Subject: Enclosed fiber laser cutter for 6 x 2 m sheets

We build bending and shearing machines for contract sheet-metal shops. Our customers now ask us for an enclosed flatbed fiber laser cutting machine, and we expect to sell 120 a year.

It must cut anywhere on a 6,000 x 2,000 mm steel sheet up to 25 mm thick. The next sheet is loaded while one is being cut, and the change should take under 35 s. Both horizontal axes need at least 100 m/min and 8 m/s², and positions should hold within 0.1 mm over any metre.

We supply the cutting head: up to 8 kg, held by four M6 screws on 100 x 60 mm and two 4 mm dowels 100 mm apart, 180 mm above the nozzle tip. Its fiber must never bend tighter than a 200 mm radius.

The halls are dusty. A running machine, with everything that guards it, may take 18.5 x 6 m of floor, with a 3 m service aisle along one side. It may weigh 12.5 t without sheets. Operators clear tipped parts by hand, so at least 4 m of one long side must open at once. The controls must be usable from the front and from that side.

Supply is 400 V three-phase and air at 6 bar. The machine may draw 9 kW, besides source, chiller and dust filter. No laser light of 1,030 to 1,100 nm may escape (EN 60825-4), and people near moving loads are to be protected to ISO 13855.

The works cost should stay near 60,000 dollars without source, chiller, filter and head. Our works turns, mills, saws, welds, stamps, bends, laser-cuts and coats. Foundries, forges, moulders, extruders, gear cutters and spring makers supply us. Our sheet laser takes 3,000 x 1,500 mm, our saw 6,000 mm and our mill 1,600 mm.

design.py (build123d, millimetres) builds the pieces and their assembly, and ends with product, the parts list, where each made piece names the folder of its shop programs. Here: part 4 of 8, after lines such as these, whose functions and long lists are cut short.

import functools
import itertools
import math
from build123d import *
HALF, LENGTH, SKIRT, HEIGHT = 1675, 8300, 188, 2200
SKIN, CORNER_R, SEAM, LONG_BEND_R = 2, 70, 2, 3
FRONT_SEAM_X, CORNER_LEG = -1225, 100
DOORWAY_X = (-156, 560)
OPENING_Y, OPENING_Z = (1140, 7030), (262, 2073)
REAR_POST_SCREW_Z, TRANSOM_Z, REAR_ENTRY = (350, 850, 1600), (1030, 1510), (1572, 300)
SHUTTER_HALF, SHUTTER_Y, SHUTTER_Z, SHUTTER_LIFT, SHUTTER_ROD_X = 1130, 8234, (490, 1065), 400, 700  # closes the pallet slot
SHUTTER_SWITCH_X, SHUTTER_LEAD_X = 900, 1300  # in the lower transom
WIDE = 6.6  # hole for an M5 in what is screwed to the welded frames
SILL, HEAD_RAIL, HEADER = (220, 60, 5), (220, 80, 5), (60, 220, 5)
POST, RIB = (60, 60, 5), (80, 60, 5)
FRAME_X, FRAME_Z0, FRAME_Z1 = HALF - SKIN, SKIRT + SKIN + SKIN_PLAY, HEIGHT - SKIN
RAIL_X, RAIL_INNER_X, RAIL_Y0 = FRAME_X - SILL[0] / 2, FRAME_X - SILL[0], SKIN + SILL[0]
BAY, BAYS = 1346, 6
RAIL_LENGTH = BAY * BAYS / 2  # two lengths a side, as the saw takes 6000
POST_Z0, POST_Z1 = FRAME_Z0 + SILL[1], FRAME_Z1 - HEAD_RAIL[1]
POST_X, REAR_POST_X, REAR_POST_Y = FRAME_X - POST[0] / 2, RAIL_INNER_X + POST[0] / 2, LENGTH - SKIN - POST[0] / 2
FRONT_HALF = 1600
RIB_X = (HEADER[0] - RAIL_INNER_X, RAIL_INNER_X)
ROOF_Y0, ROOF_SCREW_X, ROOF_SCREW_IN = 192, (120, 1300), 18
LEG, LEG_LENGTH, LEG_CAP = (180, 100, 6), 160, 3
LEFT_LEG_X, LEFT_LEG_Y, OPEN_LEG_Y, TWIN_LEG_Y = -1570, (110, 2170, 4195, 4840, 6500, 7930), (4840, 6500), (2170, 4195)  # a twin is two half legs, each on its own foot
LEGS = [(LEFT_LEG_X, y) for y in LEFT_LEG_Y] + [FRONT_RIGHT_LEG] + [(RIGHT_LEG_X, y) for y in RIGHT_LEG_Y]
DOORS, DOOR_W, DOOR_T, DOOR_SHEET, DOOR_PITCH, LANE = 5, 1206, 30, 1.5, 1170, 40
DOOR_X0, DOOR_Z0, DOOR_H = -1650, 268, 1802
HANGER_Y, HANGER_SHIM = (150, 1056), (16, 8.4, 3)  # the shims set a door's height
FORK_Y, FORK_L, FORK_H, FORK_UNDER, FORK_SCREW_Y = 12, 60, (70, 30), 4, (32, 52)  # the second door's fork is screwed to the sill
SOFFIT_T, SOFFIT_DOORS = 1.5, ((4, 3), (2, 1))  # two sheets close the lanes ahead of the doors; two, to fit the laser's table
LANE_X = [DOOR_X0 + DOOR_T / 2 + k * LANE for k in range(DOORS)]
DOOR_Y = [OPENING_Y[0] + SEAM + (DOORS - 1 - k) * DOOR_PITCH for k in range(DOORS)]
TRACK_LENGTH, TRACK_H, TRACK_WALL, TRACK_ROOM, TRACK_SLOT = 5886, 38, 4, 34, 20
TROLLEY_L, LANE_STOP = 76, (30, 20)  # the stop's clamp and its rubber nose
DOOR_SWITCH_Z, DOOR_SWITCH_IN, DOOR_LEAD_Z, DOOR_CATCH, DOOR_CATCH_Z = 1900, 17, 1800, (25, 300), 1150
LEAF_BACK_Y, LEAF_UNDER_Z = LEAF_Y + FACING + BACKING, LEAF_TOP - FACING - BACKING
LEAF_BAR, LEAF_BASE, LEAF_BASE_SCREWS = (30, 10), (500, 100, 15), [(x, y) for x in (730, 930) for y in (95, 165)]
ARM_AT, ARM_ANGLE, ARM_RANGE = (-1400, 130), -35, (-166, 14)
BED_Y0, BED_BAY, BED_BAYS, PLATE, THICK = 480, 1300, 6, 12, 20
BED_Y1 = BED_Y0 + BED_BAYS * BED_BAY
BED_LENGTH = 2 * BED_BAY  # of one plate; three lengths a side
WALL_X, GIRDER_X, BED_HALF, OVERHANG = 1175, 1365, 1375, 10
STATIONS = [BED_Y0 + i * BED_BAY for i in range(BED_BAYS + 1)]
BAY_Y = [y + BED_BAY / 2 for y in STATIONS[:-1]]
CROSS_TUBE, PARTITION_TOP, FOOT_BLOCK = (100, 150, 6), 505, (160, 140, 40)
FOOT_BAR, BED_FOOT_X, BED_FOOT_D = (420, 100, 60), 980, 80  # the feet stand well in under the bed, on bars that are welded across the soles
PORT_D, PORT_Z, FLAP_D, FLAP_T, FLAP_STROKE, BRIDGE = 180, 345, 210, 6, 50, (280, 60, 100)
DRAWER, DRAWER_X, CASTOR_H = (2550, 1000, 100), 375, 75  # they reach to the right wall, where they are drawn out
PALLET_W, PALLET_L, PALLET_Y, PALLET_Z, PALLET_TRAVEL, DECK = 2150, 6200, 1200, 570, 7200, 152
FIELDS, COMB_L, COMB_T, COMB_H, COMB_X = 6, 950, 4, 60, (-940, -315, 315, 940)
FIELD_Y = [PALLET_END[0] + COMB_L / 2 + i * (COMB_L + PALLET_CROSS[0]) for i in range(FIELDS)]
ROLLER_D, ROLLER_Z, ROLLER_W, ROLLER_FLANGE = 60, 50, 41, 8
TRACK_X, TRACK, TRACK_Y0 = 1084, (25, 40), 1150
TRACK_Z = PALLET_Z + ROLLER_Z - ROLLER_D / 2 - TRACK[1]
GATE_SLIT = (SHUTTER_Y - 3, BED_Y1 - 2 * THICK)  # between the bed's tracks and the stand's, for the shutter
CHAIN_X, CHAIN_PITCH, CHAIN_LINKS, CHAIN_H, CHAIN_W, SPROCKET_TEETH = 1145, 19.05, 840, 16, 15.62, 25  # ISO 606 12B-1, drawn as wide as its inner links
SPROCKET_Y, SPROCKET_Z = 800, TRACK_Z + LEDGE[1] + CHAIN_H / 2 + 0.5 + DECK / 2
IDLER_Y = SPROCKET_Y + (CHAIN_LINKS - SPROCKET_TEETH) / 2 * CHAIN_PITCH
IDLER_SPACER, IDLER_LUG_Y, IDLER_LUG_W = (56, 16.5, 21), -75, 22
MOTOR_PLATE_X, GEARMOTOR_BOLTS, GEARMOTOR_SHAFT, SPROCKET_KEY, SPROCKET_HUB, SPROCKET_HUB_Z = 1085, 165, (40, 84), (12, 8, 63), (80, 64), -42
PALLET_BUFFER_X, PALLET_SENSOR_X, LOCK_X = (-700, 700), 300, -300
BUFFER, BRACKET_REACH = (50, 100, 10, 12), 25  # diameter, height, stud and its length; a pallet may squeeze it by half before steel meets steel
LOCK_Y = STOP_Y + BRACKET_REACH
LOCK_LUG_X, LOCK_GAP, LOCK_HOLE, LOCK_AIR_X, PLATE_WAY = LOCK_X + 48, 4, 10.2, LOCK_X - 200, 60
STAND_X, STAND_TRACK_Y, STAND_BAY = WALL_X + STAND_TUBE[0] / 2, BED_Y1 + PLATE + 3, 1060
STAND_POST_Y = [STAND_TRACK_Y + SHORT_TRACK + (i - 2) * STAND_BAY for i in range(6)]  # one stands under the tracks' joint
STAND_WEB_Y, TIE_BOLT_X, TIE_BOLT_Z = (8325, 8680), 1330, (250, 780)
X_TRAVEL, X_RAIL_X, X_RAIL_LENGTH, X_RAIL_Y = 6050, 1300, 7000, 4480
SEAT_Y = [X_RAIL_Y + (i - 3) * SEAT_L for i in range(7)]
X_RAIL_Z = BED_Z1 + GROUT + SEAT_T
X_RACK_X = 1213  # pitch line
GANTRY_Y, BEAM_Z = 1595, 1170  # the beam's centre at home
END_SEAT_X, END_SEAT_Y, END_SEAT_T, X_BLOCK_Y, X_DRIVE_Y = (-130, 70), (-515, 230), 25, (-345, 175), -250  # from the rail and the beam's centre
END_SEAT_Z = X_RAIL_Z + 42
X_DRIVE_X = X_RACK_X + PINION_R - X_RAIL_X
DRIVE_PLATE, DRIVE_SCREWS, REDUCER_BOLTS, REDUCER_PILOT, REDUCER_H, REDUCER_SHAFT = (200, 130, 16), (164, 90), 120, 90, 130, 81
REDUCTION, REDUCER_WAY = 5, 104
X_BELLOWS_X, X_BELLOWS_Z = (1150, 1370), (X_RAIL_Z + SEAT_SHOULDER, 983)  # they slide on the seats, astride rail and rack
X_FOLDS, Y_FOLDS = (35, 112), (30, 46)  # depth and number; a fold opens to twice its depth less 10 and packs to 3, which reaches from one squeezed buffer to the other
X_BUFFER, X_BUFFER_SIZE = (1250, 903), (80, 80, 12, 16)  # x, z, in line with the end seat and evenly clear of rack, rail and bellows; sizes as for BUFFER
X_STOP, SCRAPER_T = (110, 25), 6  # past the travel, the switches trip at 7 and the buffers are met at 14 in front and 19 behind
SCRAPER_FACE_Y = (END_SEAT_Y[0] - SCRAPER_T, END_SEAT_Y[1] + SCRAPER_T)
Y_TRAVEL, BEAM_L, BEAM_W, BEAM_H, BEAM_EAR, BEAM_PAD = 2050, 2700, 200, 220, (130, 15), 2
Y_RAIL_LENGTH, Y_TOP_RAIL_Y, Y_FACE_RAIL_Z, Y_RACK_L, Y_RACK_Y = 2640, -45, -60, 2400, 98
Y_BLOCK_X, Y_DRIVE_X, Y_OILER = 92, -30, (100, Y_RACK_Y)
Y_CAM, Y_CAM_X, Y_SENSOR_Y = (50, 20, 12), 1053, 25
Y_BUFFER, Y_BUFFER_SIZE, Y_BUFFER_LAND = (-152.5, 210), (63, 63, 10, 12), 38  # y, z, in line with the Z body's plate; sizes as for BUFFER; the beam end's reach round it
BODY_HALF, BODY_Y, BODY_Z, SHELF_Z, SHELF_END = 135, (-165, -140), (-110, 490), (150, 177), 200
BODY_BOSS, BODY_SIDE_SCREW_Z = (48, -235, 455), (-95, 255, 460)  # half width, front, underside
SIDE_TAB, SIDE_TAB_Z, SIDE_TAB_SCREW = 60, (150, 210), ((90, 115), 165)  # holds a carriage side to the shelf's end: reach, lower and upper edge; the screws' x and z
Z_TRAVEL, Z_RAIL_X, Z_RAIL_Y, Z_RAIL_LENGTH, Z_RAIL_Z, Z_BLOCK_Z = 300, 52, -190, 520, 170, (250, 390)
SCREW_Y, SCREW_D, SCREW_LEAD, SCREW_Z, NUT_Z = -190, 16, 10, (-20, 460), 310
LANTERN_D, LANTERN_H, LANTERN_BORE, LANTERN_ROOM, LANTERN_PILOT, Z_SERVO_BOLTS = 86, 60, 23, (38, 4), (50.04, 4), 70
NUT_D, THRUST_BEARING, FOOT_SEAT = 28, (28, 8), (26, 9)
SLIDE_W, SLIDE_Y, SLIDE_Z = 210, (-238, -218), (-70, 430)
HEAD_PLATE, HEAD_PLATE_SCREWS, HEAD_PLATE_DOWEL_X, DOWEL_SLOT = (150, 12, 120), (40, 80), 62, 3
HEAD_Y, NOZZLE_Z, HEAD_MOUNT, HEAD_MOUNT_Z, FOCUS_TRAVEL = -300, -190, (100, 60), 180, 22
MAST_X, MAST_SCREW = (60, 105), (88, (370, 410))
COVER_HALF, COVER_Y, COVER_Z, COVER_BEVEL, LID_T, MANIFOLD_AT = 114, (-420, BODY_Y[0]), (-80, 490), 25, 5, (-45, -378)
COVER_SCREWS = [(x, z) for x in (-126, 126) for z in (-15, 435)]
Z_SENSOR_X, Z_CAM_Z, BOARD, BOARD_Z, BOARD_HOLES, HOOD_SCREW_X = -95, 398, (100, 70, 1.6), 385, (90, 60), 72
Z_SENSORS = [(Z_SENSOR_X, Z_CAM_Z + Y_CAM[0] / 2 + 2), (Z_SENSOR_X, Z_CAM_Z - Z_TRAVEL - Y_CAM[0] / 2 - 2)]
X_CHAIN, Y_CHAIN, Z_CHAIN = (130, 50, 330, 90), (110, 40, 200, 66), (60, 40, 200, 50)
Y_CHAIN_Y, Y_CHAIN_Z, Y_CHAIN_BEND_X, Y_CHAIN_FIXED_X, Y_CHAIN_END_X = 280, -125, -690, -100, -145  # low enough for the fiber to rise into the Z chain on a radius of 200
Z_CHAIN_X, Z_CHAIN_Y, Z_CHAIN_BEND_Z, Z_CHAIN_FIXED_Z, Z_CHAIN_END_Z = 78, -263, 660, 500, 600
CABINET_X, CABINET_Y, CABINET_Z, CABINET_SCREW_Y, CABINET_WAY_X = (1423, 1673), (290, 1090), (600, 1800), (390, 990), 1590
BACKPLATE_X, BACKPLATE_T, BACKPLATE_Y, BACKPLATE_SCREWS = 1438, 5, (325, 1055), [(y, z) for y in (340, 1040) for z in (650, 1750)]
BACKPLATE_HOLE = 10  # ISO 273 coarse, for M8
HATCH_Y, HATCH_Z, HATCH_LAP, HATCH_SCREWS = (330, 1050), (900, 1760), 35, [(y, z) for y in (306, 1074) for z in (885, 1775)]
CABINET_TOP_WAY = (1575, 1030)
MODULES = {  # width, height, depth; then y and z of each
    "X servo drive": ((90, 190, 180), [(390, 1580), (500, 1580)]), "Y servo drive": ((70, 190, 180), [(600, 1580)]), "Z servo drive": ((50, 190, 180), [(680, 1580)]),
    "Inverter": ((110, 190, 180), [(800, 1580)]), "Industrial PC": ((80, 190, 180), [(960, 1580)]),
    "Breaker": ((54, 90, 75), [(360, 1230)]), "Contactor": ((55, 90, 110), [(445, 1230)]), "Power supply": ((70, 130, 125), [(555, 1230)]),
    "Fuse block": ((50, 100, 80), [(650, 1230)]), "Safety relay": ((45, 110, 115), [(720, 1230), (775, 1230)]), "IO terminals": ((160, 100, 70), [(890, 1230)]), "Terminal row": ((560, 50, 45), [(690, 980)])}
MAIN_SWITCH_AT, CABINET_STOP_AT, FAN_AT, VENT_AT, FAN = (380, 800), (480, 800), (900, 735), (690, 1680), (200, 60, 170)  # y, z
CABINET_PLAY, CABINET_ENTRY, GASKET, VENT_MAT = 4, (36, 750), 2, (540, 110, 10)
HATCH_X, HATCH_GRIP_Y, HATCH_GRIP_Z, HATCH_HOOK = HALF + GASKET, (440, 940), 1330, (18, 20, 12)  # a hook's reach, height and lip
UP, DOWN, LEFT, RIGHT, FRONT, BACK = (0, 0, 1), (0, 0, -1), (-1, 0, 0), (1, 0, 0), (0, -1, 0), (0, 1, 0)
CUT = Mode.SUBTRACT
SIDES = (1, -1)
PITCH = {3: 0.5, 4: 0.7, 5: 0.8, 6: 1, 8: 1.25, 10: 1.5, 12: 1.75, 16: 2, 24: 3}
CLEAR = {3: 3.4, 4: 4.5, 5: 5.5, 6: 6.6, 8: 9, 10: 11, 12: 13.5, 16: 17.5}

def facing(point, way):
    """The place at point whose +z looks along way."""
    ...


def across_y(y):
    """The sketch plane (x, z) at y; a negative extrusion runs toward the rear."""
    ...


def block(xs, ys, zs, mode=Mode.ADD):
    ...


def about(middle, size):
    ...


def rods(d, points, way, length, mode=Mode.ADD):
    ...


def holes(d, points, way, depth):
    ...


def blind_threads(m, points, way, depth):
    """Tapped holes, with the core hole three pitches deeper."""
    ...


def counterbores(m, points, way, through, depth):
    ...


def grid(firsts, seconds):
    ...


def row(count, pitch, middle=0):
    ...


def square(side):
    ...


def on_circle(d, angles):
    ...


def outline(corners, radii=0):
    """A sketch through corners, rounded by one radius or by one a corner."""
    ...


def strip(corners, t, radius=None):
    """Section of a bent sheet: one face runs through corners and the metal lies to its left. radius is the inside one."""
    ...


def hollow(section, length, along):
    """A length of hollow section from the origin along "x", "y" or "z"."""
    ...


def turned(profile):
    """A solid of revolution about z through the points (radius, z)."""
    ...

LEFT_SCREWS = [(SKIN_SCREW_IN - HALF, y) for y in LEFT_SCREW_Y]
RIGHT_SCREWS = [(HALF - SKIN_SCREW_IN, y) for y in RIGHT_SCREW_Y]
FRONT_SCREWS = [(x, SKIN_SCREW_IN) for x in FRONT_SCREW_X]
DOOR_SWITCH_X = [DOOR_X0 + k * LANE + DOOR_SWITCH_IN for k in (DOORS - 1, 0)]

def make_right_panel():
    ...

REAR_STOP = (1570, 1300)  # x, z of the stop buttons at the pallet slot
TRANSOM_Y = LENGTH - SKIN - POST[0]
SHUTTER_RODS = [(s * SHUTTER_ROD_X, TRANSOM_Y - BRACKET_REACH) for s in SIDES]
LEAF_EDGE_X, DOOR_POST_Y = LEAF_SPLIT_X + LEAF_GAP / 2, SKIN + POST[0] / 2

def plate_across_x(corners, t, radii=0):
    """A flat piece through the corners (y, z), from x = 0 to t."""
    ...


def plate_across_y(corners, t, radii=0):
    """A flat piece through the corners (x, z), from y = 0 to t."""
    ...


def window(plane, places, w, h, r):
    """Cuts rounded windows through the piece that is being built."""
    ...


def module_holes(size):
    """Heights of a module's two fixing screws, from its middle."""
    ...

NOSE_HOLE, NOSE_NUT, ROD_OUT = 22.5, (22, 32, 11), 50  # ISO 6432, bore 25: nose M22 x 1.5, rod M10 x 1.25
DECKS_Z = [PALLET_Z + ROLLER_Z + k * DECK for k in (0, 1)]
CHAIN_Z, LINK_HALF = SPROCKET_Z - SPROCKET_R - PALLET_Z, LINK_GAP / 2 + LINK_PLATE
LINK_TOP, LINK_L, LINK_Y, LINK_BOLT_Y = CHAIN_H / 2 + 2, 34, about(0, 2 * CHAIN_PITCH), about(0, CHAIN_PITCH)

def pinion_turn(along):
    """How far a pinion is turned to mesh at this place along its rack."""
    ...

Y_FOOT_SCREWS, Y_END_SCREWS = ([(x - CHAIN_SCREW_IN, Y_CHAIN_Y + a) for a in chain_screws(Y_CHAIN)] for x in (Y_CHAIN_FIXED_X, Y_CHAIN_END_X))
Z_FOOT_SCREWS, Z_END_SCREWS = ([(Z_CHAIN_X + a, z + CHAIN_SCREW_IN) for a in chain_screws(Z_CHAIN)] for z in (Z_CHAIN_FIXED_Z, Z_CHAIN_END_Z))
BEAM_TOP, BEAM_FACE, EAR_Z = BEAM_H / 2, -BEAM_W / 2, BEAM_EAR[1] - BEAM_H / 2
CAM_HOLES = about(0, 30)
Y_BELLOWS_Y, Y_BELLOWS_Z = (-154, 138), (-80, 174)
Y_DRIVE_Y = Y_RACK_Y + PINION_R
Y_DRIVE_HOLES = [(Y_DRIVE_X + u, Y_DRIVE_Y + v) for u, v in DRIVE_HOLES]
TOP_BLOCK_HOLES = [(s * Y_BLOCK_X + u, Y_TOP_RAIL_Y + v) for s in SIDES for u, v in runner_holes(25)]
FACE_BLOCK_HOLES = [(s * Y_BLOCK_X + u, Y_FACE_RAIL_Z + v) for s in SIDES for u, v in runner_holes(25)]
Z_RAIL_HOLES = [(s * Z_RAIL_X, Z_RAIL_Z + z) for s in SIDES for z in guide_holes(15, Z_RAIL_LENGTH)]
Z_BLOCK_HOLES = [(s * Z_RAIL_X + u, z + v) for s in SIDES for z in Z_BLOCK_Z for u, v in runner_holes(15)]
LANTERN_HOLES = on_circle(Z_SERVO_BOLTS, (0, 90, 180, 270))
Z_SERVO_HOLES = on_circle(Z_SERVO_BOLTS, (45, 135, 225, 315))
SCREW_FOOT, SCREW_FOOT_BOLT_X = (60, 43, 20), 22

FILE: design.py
NUT_HOUSING, NUT_HOLES, NUT_HOUSING_HOLES = (56, 50, 40), on_circle(38, (45, 135, 225, 315)), grid(about(0, 42), about(NUT_Z + 26, 16))
BOARD_SCREWS = grid(about(0, BOARD_HOLES[0]), about(BOARD_Z, BOARD_HOLES[1]))
SHELF_ROOT_Z, TOP_SEAT_Y, DRIVE_SEAT_Y, BLOCK_SEAT_Z, BEARING_Z = (144, 189), (-80, 42), 58, 168, SCREW_Z[1]
BODY_DRAFT, Z_RIB_W, Z_RIB_Z = 1.5, 26, (-102, 438)
SCREW_FOOT_Z, FACE_PAD_H = SCREW_Z[0] - SCREW_FOOT[2] / 2, 60
SIDE_TAB_HOLES = [(s * x, SIDE_TAB_SCREW[1]) for s in SIDES for x in SIDE_TAB_SCREW[0]]


def z_body_casting(stock=0):
    """The Z body as cast, parted at the plate's back, with stock on the faces that are milled."""
    (front, back), (low, top), (half, nose, under) = BODY_Y, BODY_Z, BODY_BOSS
    reach, slope = SHELF_END + stock - back, math.tan(math.radians(BODY_DRAFT))
    with BuildPart() as body:
        with BuildSketch(across_y(back)):  # plate
            with Locations((0, low)):
                Rectangle(2 * (BODY_HALF + stock), top + 2 * stock - low, align=(Align.CENTER, Align.MIN))
        extrude(amount=back - front, taper=BODY_DRAFT if stock else 0)
        with BuildSketch(across_y(front)):  # ribs under the Z rails
            with Locations(*[(s * Z_RAIL_X, sum(Z_RIB_Z) / 2) for s in SIDES]):
                Rectangle(Z_RIB_W, Z_RIB_Z[1] - Z_RIB_Z[0])
        extrude(amount=front - Z_RAIL_Y + stock, taper=2 * BODY_DRAFT)
        fillet([e for e in body.edges().filter_by(Axis.Z) if abs(e.center().Y - front) < 0.01 and abs(e.center().X) < 2 * Z_RAIL_X], 3)
        with BuildSketch(across_y(front)):  # boss for the screw's bearings
            with Locations((0, (under + top + 4) / 2)):
                Rectangle(2 * half + 4, top + 4 - under)
        extrude(amount=front - nose, taper=BODY_DRAFT)
        with BuildSketch(across_y(back)):  # shelf over the beam
            with Locations((0, sum(SHELF_ROOT_Z) / 2)):
                Rectangle(2 * BODY_HALF - 4, SHELF_ROOT_Z[1] - SHELF_ROOT_Z[0])
        extrude(amount=-reach, taper=BODY_DRAFT)
        fillet([e for e in body.edges().filter_by(Axis.X) if abs(e.center().Y - back) < 0.01 and low < e.center().Z < top], 6)
        for s in SIDES:  # gussets
            with BuildSketch(across_y(back)):
                with Locations((s * 40, (SHELF_Z[1] + 335) / 2)):
                    Rectangle(20, 335 - SHELF_Z[1])
            with BuildSketch(across_y(0)):
                with Locations((s * 40, SHELF_Z[1] + 4)):
                    Rectangle(20 + 2 * back * slope, 6)
            loft(ruled=True)
        if stock:  # pads for the face blocks and for the screw's foot
            for y, z, size, way in ((back, Y_FACE_RAIL_Z, (2 * BODY_HALF - 2, FACE_PAD_H), -1), (front, SCREW_FOOT_Z, (SCREW_FOOT[0], SCREW_FOOT[2] + 4), 1)):
                with BuildSketch(across_y(y)):
                    with Locations((0, z)):
                        Rectangle(*size)
                extrude(amount=way * stock, taper=10)
    return body.part


def make_z_body():
    (front, back), top = BODY_Y, BODY_Z[1]
    wide = about(0, 4 * BODY_HALF)
    with BuildPart() as body:
        add(z_body_casting())
        block(wide, (BODY_BOSS[1] - 9, back), (top, top + 20), CUT)  # seat of the lantern
        block(wide, TOP_SEAT_Y, (SHELF_Z[0] - 20, SHELF_Z[0]), CUT)  # seat of the top blocks
        block(wide, (DRIVE_SEAT_Y, SHELF_END), (SHELF_Z[1], SHELF_Z[1] + 20), CUT)  # seat of the drive plate
        holes(REDUCER_WAY, [(Y_DRIVE_X, Y_DRIVE_Y, SHELF_Z[1])], DOWN, 40)
        holes(8, [(x, y, SHELF_Z[1]) for x, y in Y_DRIVE_HOLES + [Y_OILER]], DOWN, 40)
        holes(18, [(0, Y_SENSOR_Y, SHELF_ROOT_Z[1])], DOWN, 50)  # M18 x 1
        counterbores(6, [(x, y, SHELF_ROOT_Z[1]) for x, y in TOP_BLOCK_HOLES], DOWN, 50, SHELF_ROOT_Z[1] - BLOCK_SEAT_Z)
        counterbores(6, [(x, front, z) for x, z in FACE_BLOCK_HOLES], BACK, back - front, 7)
        blind_threads(4, [(x, Z_RAIL_Y, z) for x, z in Z_RAIL_HOLES], BACK, 12)
        blind_threads(6, [(s * SCREW_FOOT_BOLT_X, front, SCREW_FOOT_Z) for s in SIDES], BACK, 15)
        holes(18, [(x, front, z) for x, z in Z_SENSORS], BACK, back - front)  # M18 x 1
        holes(THRUST_BEARING[0], [(0, SCREW_Y, top)], DOWN, top - BEARING_Z)  # H7
        holes(22, [(0, SCREW_Y, top)], DOWN, 40)
        blind_threads(5, [(x, SCREW_Y + y, top) for x, y in LANTERN_HOLES], DOWN, 14)
        blind_threads(3, [(x, back, z) for x, z in BOARD_SCREWS], FRONT, 10)
        blind_threads(5, [(s * HOOD_SCREW_X, back, BOARD_Z) for s in SIDES], FRONT, 12)
        blind_threads(5, [(x, front, z) for x, z in COVER_SCREWS], BACK, 13)
        blind_threads(5, [(x, SHELF_END, z) for x, z in SIDE_TAB_HOLES], FRONT, 13)
        for s in SIDES:
            blind_threads(5, [(s * BODY_HALF, (front + back) / 2, z) for z in BODY_SIDE_SCREW_Z], (-s, 0, 0), 13)
    return body.part


def carriage_side(s, tail):
    """The right (1) or left (-1) side of the carriage, from x = 0 to 3: the bellows end on it, and its tab passes the drag chain's pull to the shelf. tail is the upper rear part of its outline."""
    (front, back), (low, high), outer = BODY_Y, SIDE_TAB_Z, 3 * (s > 0)
    bend, tab = SHELF_END - 3, SHELF_END + 3
    with BuildPart() as side:
        add(plate_across_x([(front, BODY_Z[0] + 5), (back, BODY_Z[0] + 5), (-125, BODY_Z[0] + 25), (-125, 138), (105, 138), (105, 70), (135, 70), (bend, low), (bend, high), *tail, (back, Y_BUFFER[1] + 60), (back, BODY_Z[1] - 5), (front, BODY_Z[1] - 5)], 3))
        with BuildSketch(Plane.XY.offset(low)):
            add(strip([(outer, bend - 1), (outer, tab), (outer - s * SIDE_TAB, tab)][::s], 3))
        extrude(amount=high - low)
        holes(CLEAR[5], [(0, (front + back) / 2, z) for z in BODY_SIDE_SCREW_Z], RIGHT, 3)
        holes(WIDE, [(outer - s * (BODY_HALF + 3 - x), SHELF_END, SIDE_TAB_SCREW[1]) for x in SIDE_TAB_SCREW[0]], BACK, 3)
    return side.part


Y_CHAIN_TOP = Y_CHAIN_Z + 2 * Y_CHAIN[2] + Y_CHAIN[1] / 2


def make_left_carriage_side():
    """Its flange takes the Y chain's moving end."""
    y0, y1, bend = 120, Y_CHAIN_Y - Y_CHAIN[0] / 2 - 8, Y_CHAIN_TOP - 3
    with BuildPart() as side:
        add(carriage_side(-1, [(y1, 230), (y1, bend), (y0, bend), (20, Y_BUFFER[1] + 60)]))
        with BuildSketch(across_y(y0)):
            add(strip([(3, bend - 1), (3, Y_CHAIN_TOP + 3), (-70, Y_CHAIN_TOP + 3)], 3))
        extrude(amount=y0 - y1)
        block((-70, -12), (y1, Y_CHAIN_Y + Y_CHAIN[0] / 2), (Y_CHAIN_TOP, Y_CHAIN_TOP + 3))
        holes(CLEAR[5], [(x + BODY_HALF + 3, y, Y_CHAIN_TOP) for x, y in Y_END_SCREWS], UP, 3)
    return side.part


Z_CHAIN_BACK = Z_CHAIN_Y + 2 * Z_CHAIN[2] + Z_CHAIN[1] / 2


def make_right_carriage_side():
    """Its flange takes the Z chain's fixed end."""
    z0, z1, bend = Z_CHAIN_FIXED_Z, Z_CHAIN_FIXED_Z + 60, Z_CHAIN_BACK - 3
    with BuildPart() as side:
        add(carriage_side(1, [(bend, 400), (bend, z1), (90, z1), (20, Y_BUFFER[1] + 60)]))
        with BuildSketch(Plane.XY.offset(z0)):
            add(strip([(3, bend - 1), (3, Z_CHAIN_BACK + 3), (Z_CHAIN_X - Z_CHAIN[0] / 2 - BODY_HALF, Z_CHAIN_BACK + 3)], 3))
        extrude(amount=z1 - z0)
        holes(CLEAR[5], [(x - BODY_HALF, Z_CHAIN_BACK, z) for x, z in Z_FOOT_SCREWS], BACK, 3)
    return side.part


def make_ball_screw():
    """Its origin is the shoulder under the paired bearings."""
    low, r = SCREW_Z[0] - SCREW_Z[1], SCREW_D / 2
    return turned([(0, low - 11), (5, low - 11), (5, low), (7, low), (7, low + 1), (r, low + 1), (r, 0), (6, 0), (6, 28), (5, 28), (5, 52), (4.5, 53), (0, 53)])


def make_ball_nut():
    with BuildPart() as nut:
        with BuildSketch():
            Circle(24)
            Rectangle(48, 40, mode=Mode.INTERSECT)
            with Locations(*NUT_HOLES):
                Circle(CLEAR[5] / 2, mode=CUT)
        extrude(amount=-10)
        rods(NUT_D - 0.02, [(0, 0, 0)], UP, 47)
        holes(SCREW_D + 0.2, [(0, 0, -10)], UP, 57)
    return nut.part


def make_nut_housing():
    w, depth, h = NUT_HOUSING
    face = SLIDE_Y[1] - SCREW_Y
    with BuildPart() as housing:
        block(about(0, w), (face, face + depth), (0, h))
        holes(NUT_D, [(0, 0, 0)], UP, h)  # H7
        blind_threads(5, [(x, y, 0) for x, y in NUT_HOLES], UP, 12)
        blind_threads(6, [(x, face, z - NUT_Z) for x, z in NUT_HOUSING_HOLES], BACK, 14)
    return housing.part


def make_screw_foot():
    w, depth, h = SCREW_FOOT
    back = BODY_Y[0] - SCREW_Y
    with BuildPart() as foot:
        block(about(0, w), (back - depth, back), (-h, 0))
        holes(FOOT_SEAT[0], [(0, 0, 0)], DOWN, FOOT_SEAT[1])  # H7; the bearing floats in it
        holes(20, [(0, 0, 0)], DOWN, h)
        holes(CLEAR[6], [(s * SCREW_FOOT_BOLT_X, back, -h / 2) for s in SIDES], FRONT, depth)
    return foot.part


LANTERN_GAP = 0.5  # under the lantern, so that its screws press on the bearings
LANTERN_SPIGOT = (THRUST_BEARING[0] - 0.04, BODY_Z[1] + LANTERN_GAP - BEARING_Z - 2 * THRUST_BEARING[1])
COUPLING_Z, COUPLING_SCREWS, COUPLING_KEY_WAY = 6, [(*on_circle(22, [135])[0], z) for z in (6.5, 33.5)], (-1, -1, 0)


def make_lantern():
    """Carries the Z motor, and clamps the bearings' outer rings with its spigot."""
    r, bore, spigot, pilot, room = (d / 2 for d in (LANTERN_D, LANTERN_BORE, LANTERN_SPIGOT[0], LANTERN_PILOT[0], LANTERN_ROOM[0]))
    low, step = -LANTERN_SPIGOT[1], LANTERN_H - LANTERN_PILOT[1]
    with BuildPart() as lantern:
        add(turned([(bore, low), (spigot - 0.5, low), (spigot, low + 0.5), (spigot, 0), (r, 0), (r, LANTERN_H), (pilot, LANTERN_H), (pilot, step), (room, step),
                    (room, LANTERN_ROOM[1]), (bore, LANTERN_ROOM[1])]))
        counterbores(5, [(x, y, LANTERN_H) for x, y in LANTERN_HOLES], DOWN, LANTERN_H, 22)
        blind_threads(5, [(x, y, LANTERN_H) for x, y in Z_SERVO_HOLES], DOWN, 12)
        holes(8, [(x, y, COUPLING_Z + z) for x, y, z in COUPLING_SCREWS], COUPLING_KEY_WAY, r)  # a key reaches each of the coupling's clamp screws
    return lantern.part


def make_coupling():
    with BuildPart() as coupling:
        add(turned([(5, 0), (16, 0), (16, 13), (14, 13), (14, 27), (16, 27), (16, 40), (7, 40), (7, 22), (5, 22)]))
        holes(3.5, [Vector(p) + Vector(COUPLING_KEY_WAY) * 4 for p in COUPLING_SCREWS], COUPLING_KEY_WAY, 12)  # the clamp screws' sockets
    return coupling.part


HEAD_Z = NOZZLE_Z + HEAD_MOUNT_Z
HEAD_PLATE_HOLES = grid(about(0, HEAD_PLATE_SCREWS[0]), about(0, HEAD_PLATE_SCREWS[1]))
HEAD_HOLES = grid(about(0, HEAD_MOUNT[0]), about(0, HEAD_MOUNT[1]))


def make_z_slide():
    front, back = SLIDE_Y
    with BuildPart() as slide:
        with BuildSketch(across_y(back)):
            with Locations((0, sum(SLIDE_Z) / 2)):
                RectangleRounded(SLIDE_W, SLIDE_Z[1] - SLIDE_Z[0], 8)
            with Locations((0, 140)):
                RectangleRounded(110, 130, 20, mode=CUT)
        extrude(amount=back - front)
        counterbores(4, [(x, front, z) for x, z in Z_BLOCK_HOLES], BACK, back - front, 8)
        counterbores(6, [(x, front, z) for x, z in NUT_HOUSING_HOLES], BACK, back - front, 7)
        holes(6, [(x, front, HEAD_Z + z) for x, z in HEAD_PLATE_HOLES] + [(MAST_SCREW[0], front, z) for z in MAST_SCREW[1]], BACK, back - front)
        holes(6, [(Z_SENSOR_X, front, Z_CAM_Z + z) for z in CAM_HOLES], BACK, back - front)
        holes(5, [(s * HEAD_PLATE_DOWEL_X, front, HEAD_Z + 45) for s in SIDES], BACK, back - front)  # H7
    return slide.part


def make_head_plate():
    w, t, h = HEAD_PLATE
    with BuildPart() as plate:
        with BuildSketch(Plane.XZ):
            RectangleRounded(w, h, 8)
        extrude(amount=t)
        counterbores(6, [(x, -t, z) for x, z in HEAD_PLATE_HOLES], BACK, t, 6.5)
        holes(6, [(x, -t, z) for x, z in HEAD_HOLES], BACK, t)  # the head's mount: M6 on 100 x 60
        for d, x, z in ((4, HEAD_MOUNT[0] / 2, 0), (5, HEAD_PLATE_DOWEL_X, 45)):  # each pair of dowels meets an H7 hole and a slot, so their distance is free
            holes(d, [(-x, -t, z)], BACK, t)
            with BuildSketch(Plane.XZ):
                with Locations((x, z)):
                    SlotCenterToCenter(DOWEL_SLOT, d)
            extrude(amount=t, mode=CUT)
    return plate.part


def make_mast():
    with BuildPart() as mast:
        add(plate_across_y([(MAST_X[0], MAST_SCREW[1][0] - 15), (MAST_X[1], MAST_SCREW[1][0] - 15), (MAST_X[1], Z_CHAIN_BEND_Z), (MAST_X[0], Z_CHAIN_BEND_Z)], 5, 5))
        holes(CLEAR[6], [(MAST_SCREW[0], 0, z) for z in MAST_SCREW[1]], BACK, 5)
        holes(CLEAR[5], [(x, 0, z) for x, z in Z_END_SCREWS], BACK, 5)
    return mast.part


HEAD_BACK = SLIDE_Y[0] - HEAD_PLATE[1] - HEAD_Y
HEAD_GLASS_Z, HEAD_UPPER_GLASS_Z, COLLIMATOR_Z, FOCUS_Z, HEAD_H = (70, 100), 370, 320, 170, 453


def make_head_body():
    """Cutting head; its origin is the nozzle's tip."""
    with BuildPart() as head:
        with BuildSketch(Plane.XY.offset(45)):
            RectangleRounded(75, 75, 5)
        extrude(amount=245)
        with BuildSketch(Plane.XY.offset(120)):  # focus motor
            with Locations((0, -55)):
                RectangleRounded(75, 70, 8)
        extrude(amount=170)
        block(about(0, 60), about(0, 60), (290, 390))  # collimator
        rods(50, [(0, 0, 390)], UP, HEAD_H - 390)  # QBH socket
        rods(48, [(0, 0, 26)], UP, 19)  # height sensor's cone
        block(about(0, HEAD_MOUNT[0] + 16), (37, HEAD_BACK), about(HEAD_MOUNT_Z, HEAD_MOUNT[1] + 20))
        rods(14, [(x, -65, 290) for x in (-16, 16)], UP, 14)  # sockets
        rods(14, [(25, y, 350) for y in (-14, 14)] + [(30, 0, 95)], RIGHT, 26)  # water in and out, gas
        holes(22, [(0, 0, 26)], UP, HEAD_H - 40)
        holes(44, [(0, 0, FOCUS_Z - FOCUS_TRAVEL / 2)], UP, 30 + FOCUS_TRAVEL)
        holes(27.9, [(0, 0, z) for z in HEAD_GLASS_Z], UP, 4.1)
        holes(24.9, [(0, 0, HEAD_UPPER_GLASS_Z)], UP, 1.5)
        holes(30, [(0, 0, COLLIMATOR_Z)], UP, 8)
        counterbores(6, [(x, 37, HEAD_MOUNT_Z + z) for x, z in HEAD_HOLES], BACK, HEAD_BACK - 37, 6.8)
        holes(4, [(x, HEAD_BACK, HEAD_MOUNT_Z) for x in about(0, HEAD_MOUNT[0])], FRONT, 7)
    return head.part


def make_lens(d, t):
    return turned([(0, 0), (d / 2, 0), (d / 2, t), (0, t)])


def make_focus_cell():
    return turned([(13, 0), (21.95, 0), (21.95, 30), (13, 30), (13, 19), (15, 19), (15, 11), (13, 11)])


def make_nozzle():
    return turned([(0.75, 0), (2.5, 0), (14, 9), (14, 14), (5, 14)])


def make_z_cover():
    """Narrower than the body, so that it clears the X drives when the carriage runs into its buffers."""
    x, (y0, y1), (z0, z1) = COVER_HALF, COVER_Y, COVER_Z
    half = [(x - COVER_BEVEL, y0), (x, y0 + COVER_BEVEL), (x, y1 - SKIN), (BODY_HALF, y1 - SKIN)]
    with BuildPart() as cover:
        with BuildSketch(Plane.XY.offset(z0)):
            add(strip([(-u, v) for u, v in half[::-1]] + half, SKIN))
        extrude(amount=z1 - z0)
        with BuildSketch(across_y(y0)):  # the head is seen through this notch
            add(outline([(-70, z0), (70, z0), (35, z0 + 70), (-35, z0 + 70)]))
        extrude(amount=-SKIN, mode=CUT)
        holes(CLEAR[5], [(u, y1, z) for u, z in COVER_SCREWS], FRONT, SKIN)
    return cover.part


MANIFOLD_SCREWS = [(x, MANIFOLD_AT[1] - 22) for x in about(MANIFOLD_AT[0], 100)]


def make_z_lid():
    x, y0, y1 = COVER_HALF, COVER_Y[0], BODY_Y[0] - 5
    with BuildPart() as lid:
        with BuildSketch():
            add(outline([(-x, y0 + COVER_BEVEL), (COVER_BEVEL - x, y0), (x - COVER_BEVEL, y0), (x, y0 + COVER_BEVEL), (x, -340), (-60, -340), (-60, y1), (-x, y1)], [4, 4, 4, 4, 0, 15, 0, 0]))
        extrude(amount=LID_T)
        holes(5, [(u, v, 0) for u, v in MANIFOLD_SCREWS], UP, LID_T)
    return lid.part


def make_gas_manifold():
    with BuildPart() as manifold:
        block(about(0, 120), about(0, 64), (0, 30))
        rods(30, [(x, 8, 30) for x in (-42, -8)], UP, 52)  # oxygen and nitrogen valves
        block((14, 56), (-12, 30), (30, 105))  # proportional regulator
        holes(CLEAR[5], [(x - MANIFOLD_AT[0], y - MANIFOLD_AT[1], 0) for x, y in MANIFOLD_SCREWS], UP, 30)
    return manifold.part


def make_carriage_board():
    with BuildPart() as board:
        with BuildSketch():
            Rectangle(*BOARD[:2])
            with GridLocations(*BOARD_HOLES, 2, 2):
                Circle(1.6, mode=CUT)
        extrude(amount=BOARD[2])
    return board.part

def make_board_hood():
    x, depth = BOARD[0] / 2 + 8, 42
    with BuildPart() as hood:
        with BuildSketch():
            add(strip([(-x - 26, 0), (-x, 0), (-x, depth), (x, depth), (x, 0), (x + 26, 0)], 1.5))
        extrude(amount=BOARD[1] / 2 + 8, both=True)
        holes(CLEAR[5], [(s * HOOD_SCREW_X, 0, 0) for s in SIDES], BACK, 1.5)
    return hood.part


# ================================================================ Control cabinet

def make_cabinet_bar():
    y0 = RAIL_Y0 + POST[0]
    with BuildPart() as rail:
        add(hollow(POST, BAY - 1.5 * POST[0], "y"))
        holes(5, [(0, y - y0, -POST[1] / 2) for y in CABINET_SCREW_Y], UP, POST[1])
    return rail.part


def make_enclosure():
    """A steel wall box, open toward +x; its origin is the middle of its back."""
    depth, w, h = (b - a for a, b in (CABINET_X, CABINET_Y, CABINET_Z))
    y0, z0 = sum(CABINET_Y) / 2, sum(CABINET_Z) / 2
    with BuildPart() as box:
        block((0, depth), about(0, w), about(0, h))
        block((SKIN, depth), about(0, w - 2 * SKIN), about(0, h - 2 * SKIN), CUT)
        bosses = [(BACKPLATE_X - CABINET_X[0], y - y0, z - z0) for y, z in BACKPLATE_SCREWS]
        rods(20, bosses, LEFT, 14)
        holes(8, bosses, LEFT, 13)
        for y, z in HATCH_SCREWS:
            block((depth - 15, depth), about(y - y0, 30), about(z - z0, 20))
        holes(5, [(depth, y - y0, z - z0) for y, z in HATCH_SCREWS], LEFT, 12)
        block(about(CABINET_WAY_X - CABINET_X[0] - 24, 6), about(0, w - 50), (-h / 2, 20 - h / 2))  # the cables are clamped to this rail
        holes(WIDE, [(POST_X - CABINET_X[0], y - y0, -h / 2) for y in CABINET_SCREW_Y], UP, h)
        block(about(CABINET_WAY_X - CABINET_X[0], CABINET_ENTRY[0]), about(0, CABINET_ENTRY[1]), (-h / 2, SKIN - h / 2), CUT)  # cable entry
        holes(PLATE_WAY, [(CABINET_TOP_WAY[0] - CABINET_X[0], CABINET_TOP_WAY[1] - y0, h / 2)], DOWN, SKIN)
    return box.part


def make_entry_seal():
    """Covers the cable entry from below; its two foam lips close round the cables."""
    width, length = CABINET_ENTRY
    with BuildPart() as seal:
        block(about(0, width + 10), about(0, length + 20), (-20, 0))
        block(about(0, 0.5), about(0, length), (-20, 0), CUT)
    return seal.part


def make_backplate():
    with BuildPart() as plate:
        block((0, BACKPLATE_T), BACKPLATE_Y, (CABINET_Z[0] + 25, CABINET_Z[1] - 25))
        holes(BACKPLATE_HOLE, [(0, y, z) for y, z in BACKPLATE_SCREWS], RIGHT, BACKPLATE_T)
        holes(5, [(0, y, z + dz) for size, places in MODULES.values() for y, z in places for dz in module_holes(size)], RIGHT, BACKPLATE_T)
    return plate.part


def make_module(size):
    """A bought unit whose back is x = 0, with a lug above and below, and its sockets in front."""
    w, h, depth = size
    with BuildPart() as module:
        block((0, depth), about(0, w), about(0, h))
        block((0, 3), about(0, min(w, 40)), about(0, h + 32))
        for z in row(int(h // 45), 40):
            block((depth - 4, depth), about(0, 0.6 * w), about(z, 18), CUT)
        if depth > 150:  # cooling fins
            for x in row(4, 14, 40):
                block(about(x, 7), (w / 2 - 15, w / 2), about(0, h), CUT)
        holes(CLEAR[5], [(0, 0, z) for z in module_holes(size)], RIGHT, 3)
    return module.part


FAN_HOLES = [(FAN_AT[0] + y, FAN_AT[1] + z) for y, z in square(FAN[2])]


def make_cabinet_panel():
    y1 = RAIL_Y0 + BAY - SEAM / 2  # the panel stands turned, so its own y runs forward from here
    with BuildPart() as panel:
        add(make_right_panel())
        holes(22, [(0, y1 - y, z) for y, z in (MAIN_SWITCH_AT, CABINET_STOP_AT)], RIGHT, SKIN)
        holes(CLEAR[4], [(0, y1 - y, z) for y, z in FAN_HOLES], RIGHT, SKIN)
        window(Plane.YZ, [(y1 - FAN_AT[0], z) for z in row(15, 11, FAN_AT[1])], 150, 7, 3.4)
        window(Plane.YZ, [(y1 - sum(HATCH_Y) / 2, sum(HATCH_Z) / 2)], HATCH_Y[1] - HATCH_Y[0], HATCH_Z[1] - HATCH_Z[0], 10)
        holes(WIDE, [(0, y1 - y, z) for y, z in HATCH_SCREWS], RIGHT, SKIN)
    return panel.part


def hatch_blank(t):
    with BuildPart() as blank:
        with BuildSketch(Plane.YZ):
            with Locations((sum(HATCH_Y) / 2, sum(HATCH_Z) / 2)):
                RectangleRounded(HATCH_Y[1] - HATCH_Y[0] + 2 * HATCH_LAP, HATCH_Z[1] - HATCH_Z[0] + 2 * HATCH_LAP, 10)
        extrude(amount=t)
        holes(WIDE, [(0, y, z) for y, z in HATCH_SCREWS], RIGHT, t)
    return blank.part


def make_cabinet_hatch():
    """With its four screws out it hangs on its hooks; lifted off by its grips, it bares every unit in the cabinet."""
    with BuildPart() as hatch:
        add(hatch_blank(SKIN))
        window(Plane.YZ, grid(row(4, 130, VENT_AT[0]), row(7, 12, VENT_AT[1])), 110, 7, 3.4)
    return hatch.part


def make_hatch_gasket():
    with BuildPart() as gasket:
        add(hatch_blank(GASKET))
        block((0, GASKET), HATCH_Y, HATCH_Z, CUT)
    return gasket.part


def make_hatch_hook():
    """Sits over the lower edge of the panel's opening; x = 0 is the hatch's inner face."""
    (reach, height, lip), throat = HATCH_HOOK, GASKET + SKIN + 2
    return plate_across_y([(0, 0), (0, height), (-reach, height), (-reach, -lip), (-throat - 3, -lip), (-throat, 0)], 5, [0, 0, 6, 2, 2, 0])


def make_hatch_grip():
    with BuildPart() as grip:
        with BuildLine(Plane.XZ) as bow:
            FilletPolyline((0, -60), (40, -60), (40, 60), (0, 60), radius=15)
        with BuildSketch(Plane((0, 0, -60), z_dir=RIGHT)):
            Circle(5)
        sweep(path=bow.line)
    return grip.part


def make_fan():
    side, depth, pitch = FAN
    with BuildPart() as fan:
        block(about(0, side), about(0, side), (0, depth))
        holes(side - 6, [(0, 0, 0)], UP, depth)
        rods(74, [(0, 0, 2)], UP, depth - 2)
        with PolarLocations(0, 2, angular_range=180), Locations((0, 0, depth - 2)):
            Box(side - 2, 6, 4)
        with PolarLocations(61, 7), Locations(Pos(0, 0, 28) * Rot(40, 0, 0)):
            Box(60, 42, 2)
        holes(4, [(x, y, 0) for x, y in square(pitch)], UP, 12)
    return fan.part


def make_stop_button():
    return turned([(0, -45), (11, -45), (11, 0), (30, 0), (30, 2), (13, 2), (13, 16), (20, 16), (20, 26), (14, 31), (0, 32)])


def make_main_switch():
    with BuildPart() as switch:
        add(turned([(0, -60), (11, -60), (11, 0), (32, 0), (32, 10), (0, 10)]))
        block(about(0, 56), about(0, 14), (10, 34))
    return switch.part


# ================================================================ Assembly

PLACED, COPIES = {}, {}


def put(name, piece, places):
    """Copies of a piece at the given places (points or locations)."""
    PLACED[name] = (piece, [p if isinstance(p, Location) else Pos(*p) for p in places])
    COPIES[name] = [f"{name}-{i + 1}" for i in range(len(places))]
    return [place * piece for place in PLACED[name][1]]


def put_uses(name, piece, uses):
    """One standard part in several uses, each with its places; a use's name then stands for its copies."""
    placed, numbers = put(name, piece, [p for places in uses.values() for p in places]), itertools.count(1)
    COPIES.update({use: [f"{name}-{next(numbers)}" for _ in places] for use, places in uses.items()})
    return placed


def at(x, y, z, turn=0):
    return Pos(x, y, z) * Rot(0, 0, turn)


def screwed(places, z, way=UP):
    """Screws that stand at the places (x, y) with their heads on z, looking along way."""
    return [facing((x, y, z), way) for x, y in places]


def within(frames, places):
    return [f * (p if isinstance(p, Location) else Pos(*p)) for f in frames for p in places]


def every(*names):
    """All copies of the named pieces."""
    return [copy for name in names for copy in COPIES[name]]


def share(k, count, *names):
    """Share number k of count equal shares of each piece's copies."""
    return [c for name in names for n in [len(every(name)) // count] for c in every(name)[k * n:(k + 1) * n]]


def place_of(copy):
    name, number = copy.rsplit("-", 1)
    return PLACED[name][1][int(number) - 1]


@functools.cache
def piece_box(name):
    box = PLACED[name][0].bounding_box()
    return tuple(zip(box.min, box.max))


@functools.cache
def box_of(copy):
    """The least and the greatest x, y and z of a copy."""
    corners = [(place_of(copy) * Pos(*p)).position for p in itertools.product(*piece_box(copy.rsplit("-", 1)[0]))]
    return [(min(axis), max(axis)) for axis in zip(*corners)]


def seams(kind, firsts, seconds):
    """Joins each of firsts to those of seconds that it meets on a face."""
    def meet(a, b):
        gaps = sorted(max(p[0], q[0]) - min(p[1], q[1]) for p, q in zip(box_of(a), box_of(b)))
        return gaps[1] < -1 and gaps[2] < 0.1
    return [[a, b, kind] for a in firsts for b in seconds if a != b and not (a in seconds and b in firsts and a > b) and meet(a, b)]


def paired(kind, firsts, seconds):
    """Joins the firsts, in equal shares, to the seconds."""
    return [[a, seconds[i * len(seconds) // len(firsts)], kind] for i, a in enumerate(firsts)]


def made(material, finish, *names):
    return {name: {"folder": name.lower().replace(" ", "_"), "material": material, "finish": finish} for name in names}


def bought(label, material, finish, grams=None, threads=(), **more):
    return {"bought": label, "material": material, "finish": finish, **({"grams": grams} if grams else {}), **({"threads": threads} if threads else {}), **more}


def thread(m, points, way, length, male=False, pitch=None):
    return [{"male": male, "d": m, "pitch": pitch or PITCH[m], "from": list(p), "to": [a + length * b for a, b in zip(p, way)]} for p in points]


def fit(copies, way, travel=300):
    """One step of the assembly."""
    return [{"put": copies, "from": way, "travel": travel}]


def one_by_one(copies, way, travel=300):
    return [step for c in copies for step in fit([c], way, travel)]


def sideways(copies, outward, travel=300, put_in=fit):
    """The right and the left copies, each from outside (1) or from the machine's middle (-1)."""
    return [step for s in SIDES for step in put_in([c for c in copies if s * sum(box_of(c)[0]) > 0], (s * outward, 0, 0), travel)]


def along_axes(copies, travel=0):
    """Screws, pins and the like, each along its own z."""
    steps = {}
    for c in copies:
        steps.setdefault(tuple(round(a, 4) + 0.0 for a in place_of(c).z_axis.direction), []).append(c)
    return [step for axis, some in steps.items() for step in fit(some, axis, travel or max(hi - lo for c in some for lo, hi in piece_box(c.rsplit("-", 1)[0])[2:]) + 5)]


def drive_in(*names, travel=0):
    return [step for name in names for step in along_axes(every(name), travel)]


def rail_screws(axis_name, shift):
    """A rail's screws; for those that they cover, its blocks are pushed aside."""
    screws, blocks = every(f"{axis_name} rail screw"), every(f"{axis_name} block")
    covered = [s for s in screws if any(all(p[0] < q[1] and q[0] < p[1] for p, q in zip(box_of(s), box_of(b))) for b in blocks)]
    return along_axes([s for s in screws if s not in covered]) + [step | {"aside": {b: shift for b in blocks}} for step in along_axes(covered)]


def aside(name, steps, *path):
    """A group that is built aside; path leads from its place outward."""
    return [{"group": name, "steps": steps}, {"put": ["@" + name], "path": path}]


if __name__ == "__main__":
    halves = [RAIL_Y0, RAIL_Y0 + RAIL_LENGTH]
    sill_z, head_z, rib_z = FRAME_Z0 + SILL[1] / 2, FRAME_Z1 - HEAD_RAIL[1] / 2, FRAME_Z1 - RIB[1] / 2
    leg_z = FRAME_Z0 - LEG[1] / 2
    whole_legs, half_legs = [(x, y) for x, y in LEGS if y not in TWIN_LEG_Y], [(LEFT_LEG_X, y) for middle in TWIN_LEG_Y for y in about(middle, LEG_LENGTH / 2)]
    cabin_feet = whole_legs + half_legs
    posts = [(-POST_X, RAIL_Y0 + 30), (-POST_X, REAR_POST_Y), (POST_X, RAIL_Y0 + 30), *[(POST_X, RAIL_Y0 + i * BAY) for i in range(1, BAYS)], (POST_X, REAR_POST_Y),
             *[(x, DOOR_POST_Y) for x in (FRONT_SEAM_X, FRONT_HALF - 40)]]
    jamb_y = (OPENING_Y[0] - SILL[1] / 2, OPENING_Y[1] + SILL[1] / 2)
    roof_y = [ROOF_Y0 + (i + 0.5) * BAY for i in range(BAYS)]
    roof_bar_y = [LENGTH - SKIN - RIB[0] / 2] + [ROOF_Y0 + i * BAY for i in range(1, BAYS)] + roof_y
    cleat_pair = lambda xs, y, z, way: [Location(Plane((x, y, z), x_dir=way, z_dir=(-x, 0, 0))) for x in xs]
    wall_x = about(0, 2 * RAIL_INNER_X)
    cleats = [*(c for y in roof_bar_y for c in cleat_pair(RIB_X, y - RIB[0] / 2, rib_z, FRONT)), *(c for z in TRANSOM_Z for c in cleat_pair(wall_x, REAR_POST_Y, z + POST[1] / 2, UP)),
              *cleat_pair(wall_x, RAIL_Y0, sill_z, BACK), *cleat_pair(RIB_X, RAIL_Y0, rib_z, BACK)]
    doors = [Pos(DOOR_X0 + k * LANE, DOOR_Y[k], DOOR_Z0) for k in range(DOORS)]
    forks = [Pos(LANE_X[k + 1], DOOR_Y[k] + FORK_Y, DOOR_Z0 - FORK_UNDER if k else OPENING_Z[0]) for k in range(DOORS - 1)]
    soffits = [(LANE_X[0] + TRACK_SLOT / 2, DOOR_Y[first], POST_Z1 - TRACK_H) for first, _ in SOFFIT_DOORS]
    lane_stops = [Pos(LANE_X[k], DOOR_Y[k] + HANGER_Y[0] - TROLLEY_L / 2, POST_Z1 - TRACK_H + TRACK_WALL) for k in range(1, DOORS - 1)]
    arm = at(*ARM_AT, FRAME_Z1, ARM_ANGLE)
    leaf_bar_z = LEAF_UNDER_Z - LEAF_BAR[1]
    skin_screws = LEFT_SCREWS + RIGHT_SCREWS + FRONT_SCREWS
    lug = FRONT_SCREWS[3]
    switch_post_x = DOORWAY_X[0] - POST[0] / 2
    door_switches = [facing((x, y, DOOR_SWITCH_Z), way) for x, y, way in (*zip(DOOR_SWITCH_X, OPENING_Y, (BACK, FRONT)), (DOORWAY_X[0], DOOR_POST_Y, RIGHT))]
    door_switches += [facing((SHUTTER_SWITCH_X, TRANSOM_Y, TRANSOM_Z[0]), FRONT) * Rot(0, 0, 90)]
    shutter_noses = [at(x, y, SHUTTER_Z[1] - 9 + ROD_OUT + SHUTTER_LIFT, 180) for x, y in SHUTTER_RODS]
    sides = [Location(), at(0, BED_Y0 + BED_Y1, 0, 180)]  # the left girder is the right one turned about the bed's middle
    plates_y = [BED_Y0 + (k + 0.5) * BED_LENGTH for k in range(3)]
    bed_feet = [(s * BED_FOOT_X, y) for s in SIDES for y in (BED_Y0 + FOOT_BLOCK[1] / 2, *STATIONS[1:-1], BED_Y1 - FOOT_BLOCK[1] / 2)]
    stand_feet = [(s * STAND_X, y) for s in SIDES for y in STAND_POST_Y]
    ports = [Location(Plane((s * WALL_X, y, PORT_Z), x_dir=(0, s, 0), z_dir=(-s, 0, 0))) for s in SIDES for y in BAY_Y]
    locks = [Location(Plane((LOCK_X - 6, LOCK_Y, z), x_dir=(0, -1, 0), z_dir=LEFT)) * Rot(0, 0, turn) for z, turn in zip(DECKS_Z, (0, 180))]
    shields = [at(s * WALL_X, y, 0, 90 - 90 * s) for s in SIDES for y in BAY_Y]
    chutes = [at(0, y, 0, turn) for ys, turn in (([BED_Y0] + [y + PLATE / 2 for y in STATIONS[1:-1]], 0), ([y - PLATE / 2 for y in STATIONS[1:-1]] + [BED_Y1], 180)) for y in ys]
    on_gate = lambda s: [at(0, GATE_SLIT[1] + (k + (s < 0)) * THICK, 0, 90 - 90 * s) for k in (1, 0)]
    drawers = [Pos(DRAWER_X, y, CASTOR_H) for y in BAY_Y]
    bracket_y = [TRACK_Y0 + 20, *STATIONS[1:-1], GATE_SLIT[0] - 20]
    stand_bracket_y = [STAND_WEB_Y[0] + 20, *STAND_POST_Y]
    tracks = [(s * (TRACK_X + TRACK[0] / 2), TRACK_Z + k * DECK) for s in SIDES for k in (0, 1)]
    pallets = [Pos(0, PALLET_Y, PALLET_Z), Pos(0, PALLET_Y + PALLET_TRAVEL, PALLET_Z + DECK)]
    rollers = [facing((s * PALLET_W / 2, y, ROLLER_Z), (s, 0, 0)) for s in SIDES for y in FIELD_Y]
    steering = (0, FIELDS - 1)
    chain_plane = lambda x, y: Location(Plane((x, y, SPROCKET_Z), x_dir=BACK, z_dir=RIGHT))
    gearmotor, idler = chain_plane(MOTOR_PLATE_X, SPROCKET_Y), chain_plane(CHAIN_X, IDLER_Y)
    tensioner, links = Pos(WALL_X - IDLER_LUG_W / 2, IDLER_Y, SPROCKET_Z), within(pallets, [(CHAIN_X, y, CHAIN_Z) for y in LINK_Y])
    stand_stop_y = PALLET_Y + PALLET_L + PALLET_TRAVEL + BUFFER[1]
    seats = [at(s * X_RAIL_X, y, X_RAIL_Z, 90 - 90 * s) for s in SIDES for y in SEAT_Y]
    x_racks = [at(s * X_RACK_X, y, X_RAIL_Z, -90 * s) for s in SIDES for y in SEAT_Y]
    x_rails = [at(s * X_RAIL_X, X_RAIL_Y, X_RAIL_Z, 90) for s in SIDES]
    x_stops = [(s * X_BUFFER[0], X_RAIL_Y + end * (X_RAIL_LENGTH + X_STOP[1]) / 2, end) for s in SIDES for end in (-1, 1)]
    on_seat = lambda places, z: [(s * (X_RAIL_X + x), GANTRY_Y + y, END_SEAT_Z + z) for s in SIDES for x, y in places]
    gantry = Pos(0, GANTRY_Y, BEAM_Z)
    y_rails = [gantry * Pos(0, Y_TOP_RAIL_Y, BEAM_TOP), gantry * Pos(0, BEAM_FACE, Y_FACE_RAIL_Z) * Rot(90, 0, 0)]
    y_racks = within([gantry], [(0, Y_RACK_Y, BEAM_TOP)])
    buffer_mounts = [gantry * facing((s * BEAM_L / 2, *Y_BUFFER), (-s, 0, 0)) for s in SIDES]
    drives = [at(*p, -90 * s) for s, p in zip(SIDES, on_seat([(X_DRIVE_X, X_DRIVE_Y)], END_SEAT_T + DRIVE_PLATE[2]))] + [gantry * Pos(Y_DRIVE_X, Y_DRIVE_Y, SHELF_Z[1] + DRIVE_PLATE[2])]
    meshed = [d * Rot(0, 0, pinion_turn((rack.inverse() * d).position.X)) for d, rack in zip(drives, (x_racks[0], x_racks[len(SEAT_Y)], y_racks[0]))]
    servos = [d * Pos(0, 0, REDUCER_H) for d in drives]
    on_face = lambda places, y, way=FRONT: [gantry * facing((x, y, z), way) for x, z in places]
    z_rails = [gantry * Location(Plane((s * Z_RAIL_X, Z_RAIL_Y, 0), x_dir=UP, z_dir=FRONT)) for s in SIDES]
    spindle = gantry * Pos(0, SCREW_Y, 0)
    lantern = spindle * Pos(0, 0, BODY_Z[1] + LANTERN_GAP)
    z_servo = lantern * Pos(0, 0, LANTERN_H)
    head = gantry * Pos(0, HEAD_Y, NOZZLE_Z)
    on_body_side = lambda x, heights: [gantry * facing((s * x, sum(BODY_Y) / 2, z), (s, 0, 0)) for s in SIDES for z in heights]
    cams = within([gantry], [(s * Y_CAM_X, Y_SENSOR_Y, BEAM_TOP - BEAM_PAD) for s in SIDES] + [Location(Plane((Z_SENSOR_X, SLIDE_Y[1], Z_CAM_Z), x_dir=UP, z_dir=BACK))])
    x_bellows = [(BED_Y0, GANTRY_Y + SCRAPER_FACE_Y[0]), (GANTRY_Y + SCRAPER_FACE_Y[1], BED_Y1)]
    x_cover = X_BELLOWS_X[1] - X_BELLOWS_X[0], X_BELLOWS_Z[1] - X_BELLOWS_Z[0], *X_FOLDS
    y_cover = BEAM_L / 2 - BODY_HALF - 3, Y_BELLOWS_Y[1] - Y_BELLOWS_Y[0], Y_BELLOWS_Z[1] - Y_BELLOWS_Z[0], *Y_FOLDS
    buttons = [facing((s * REAR_STOP[0], LENGTH, REAR_STOP[1]), BACK) for s in SIDES] + [facing((HALF, *CABINET_STOP_AT), RIGHT)]
    main_switch = facing((HALF, *MAIN_SWITCH_AT), RIGHT)
    in_cabinet = lambda name: [(BACKPLATE_X + BACKPLATE_T, y, z) for y, z in MODULES[name][1]]
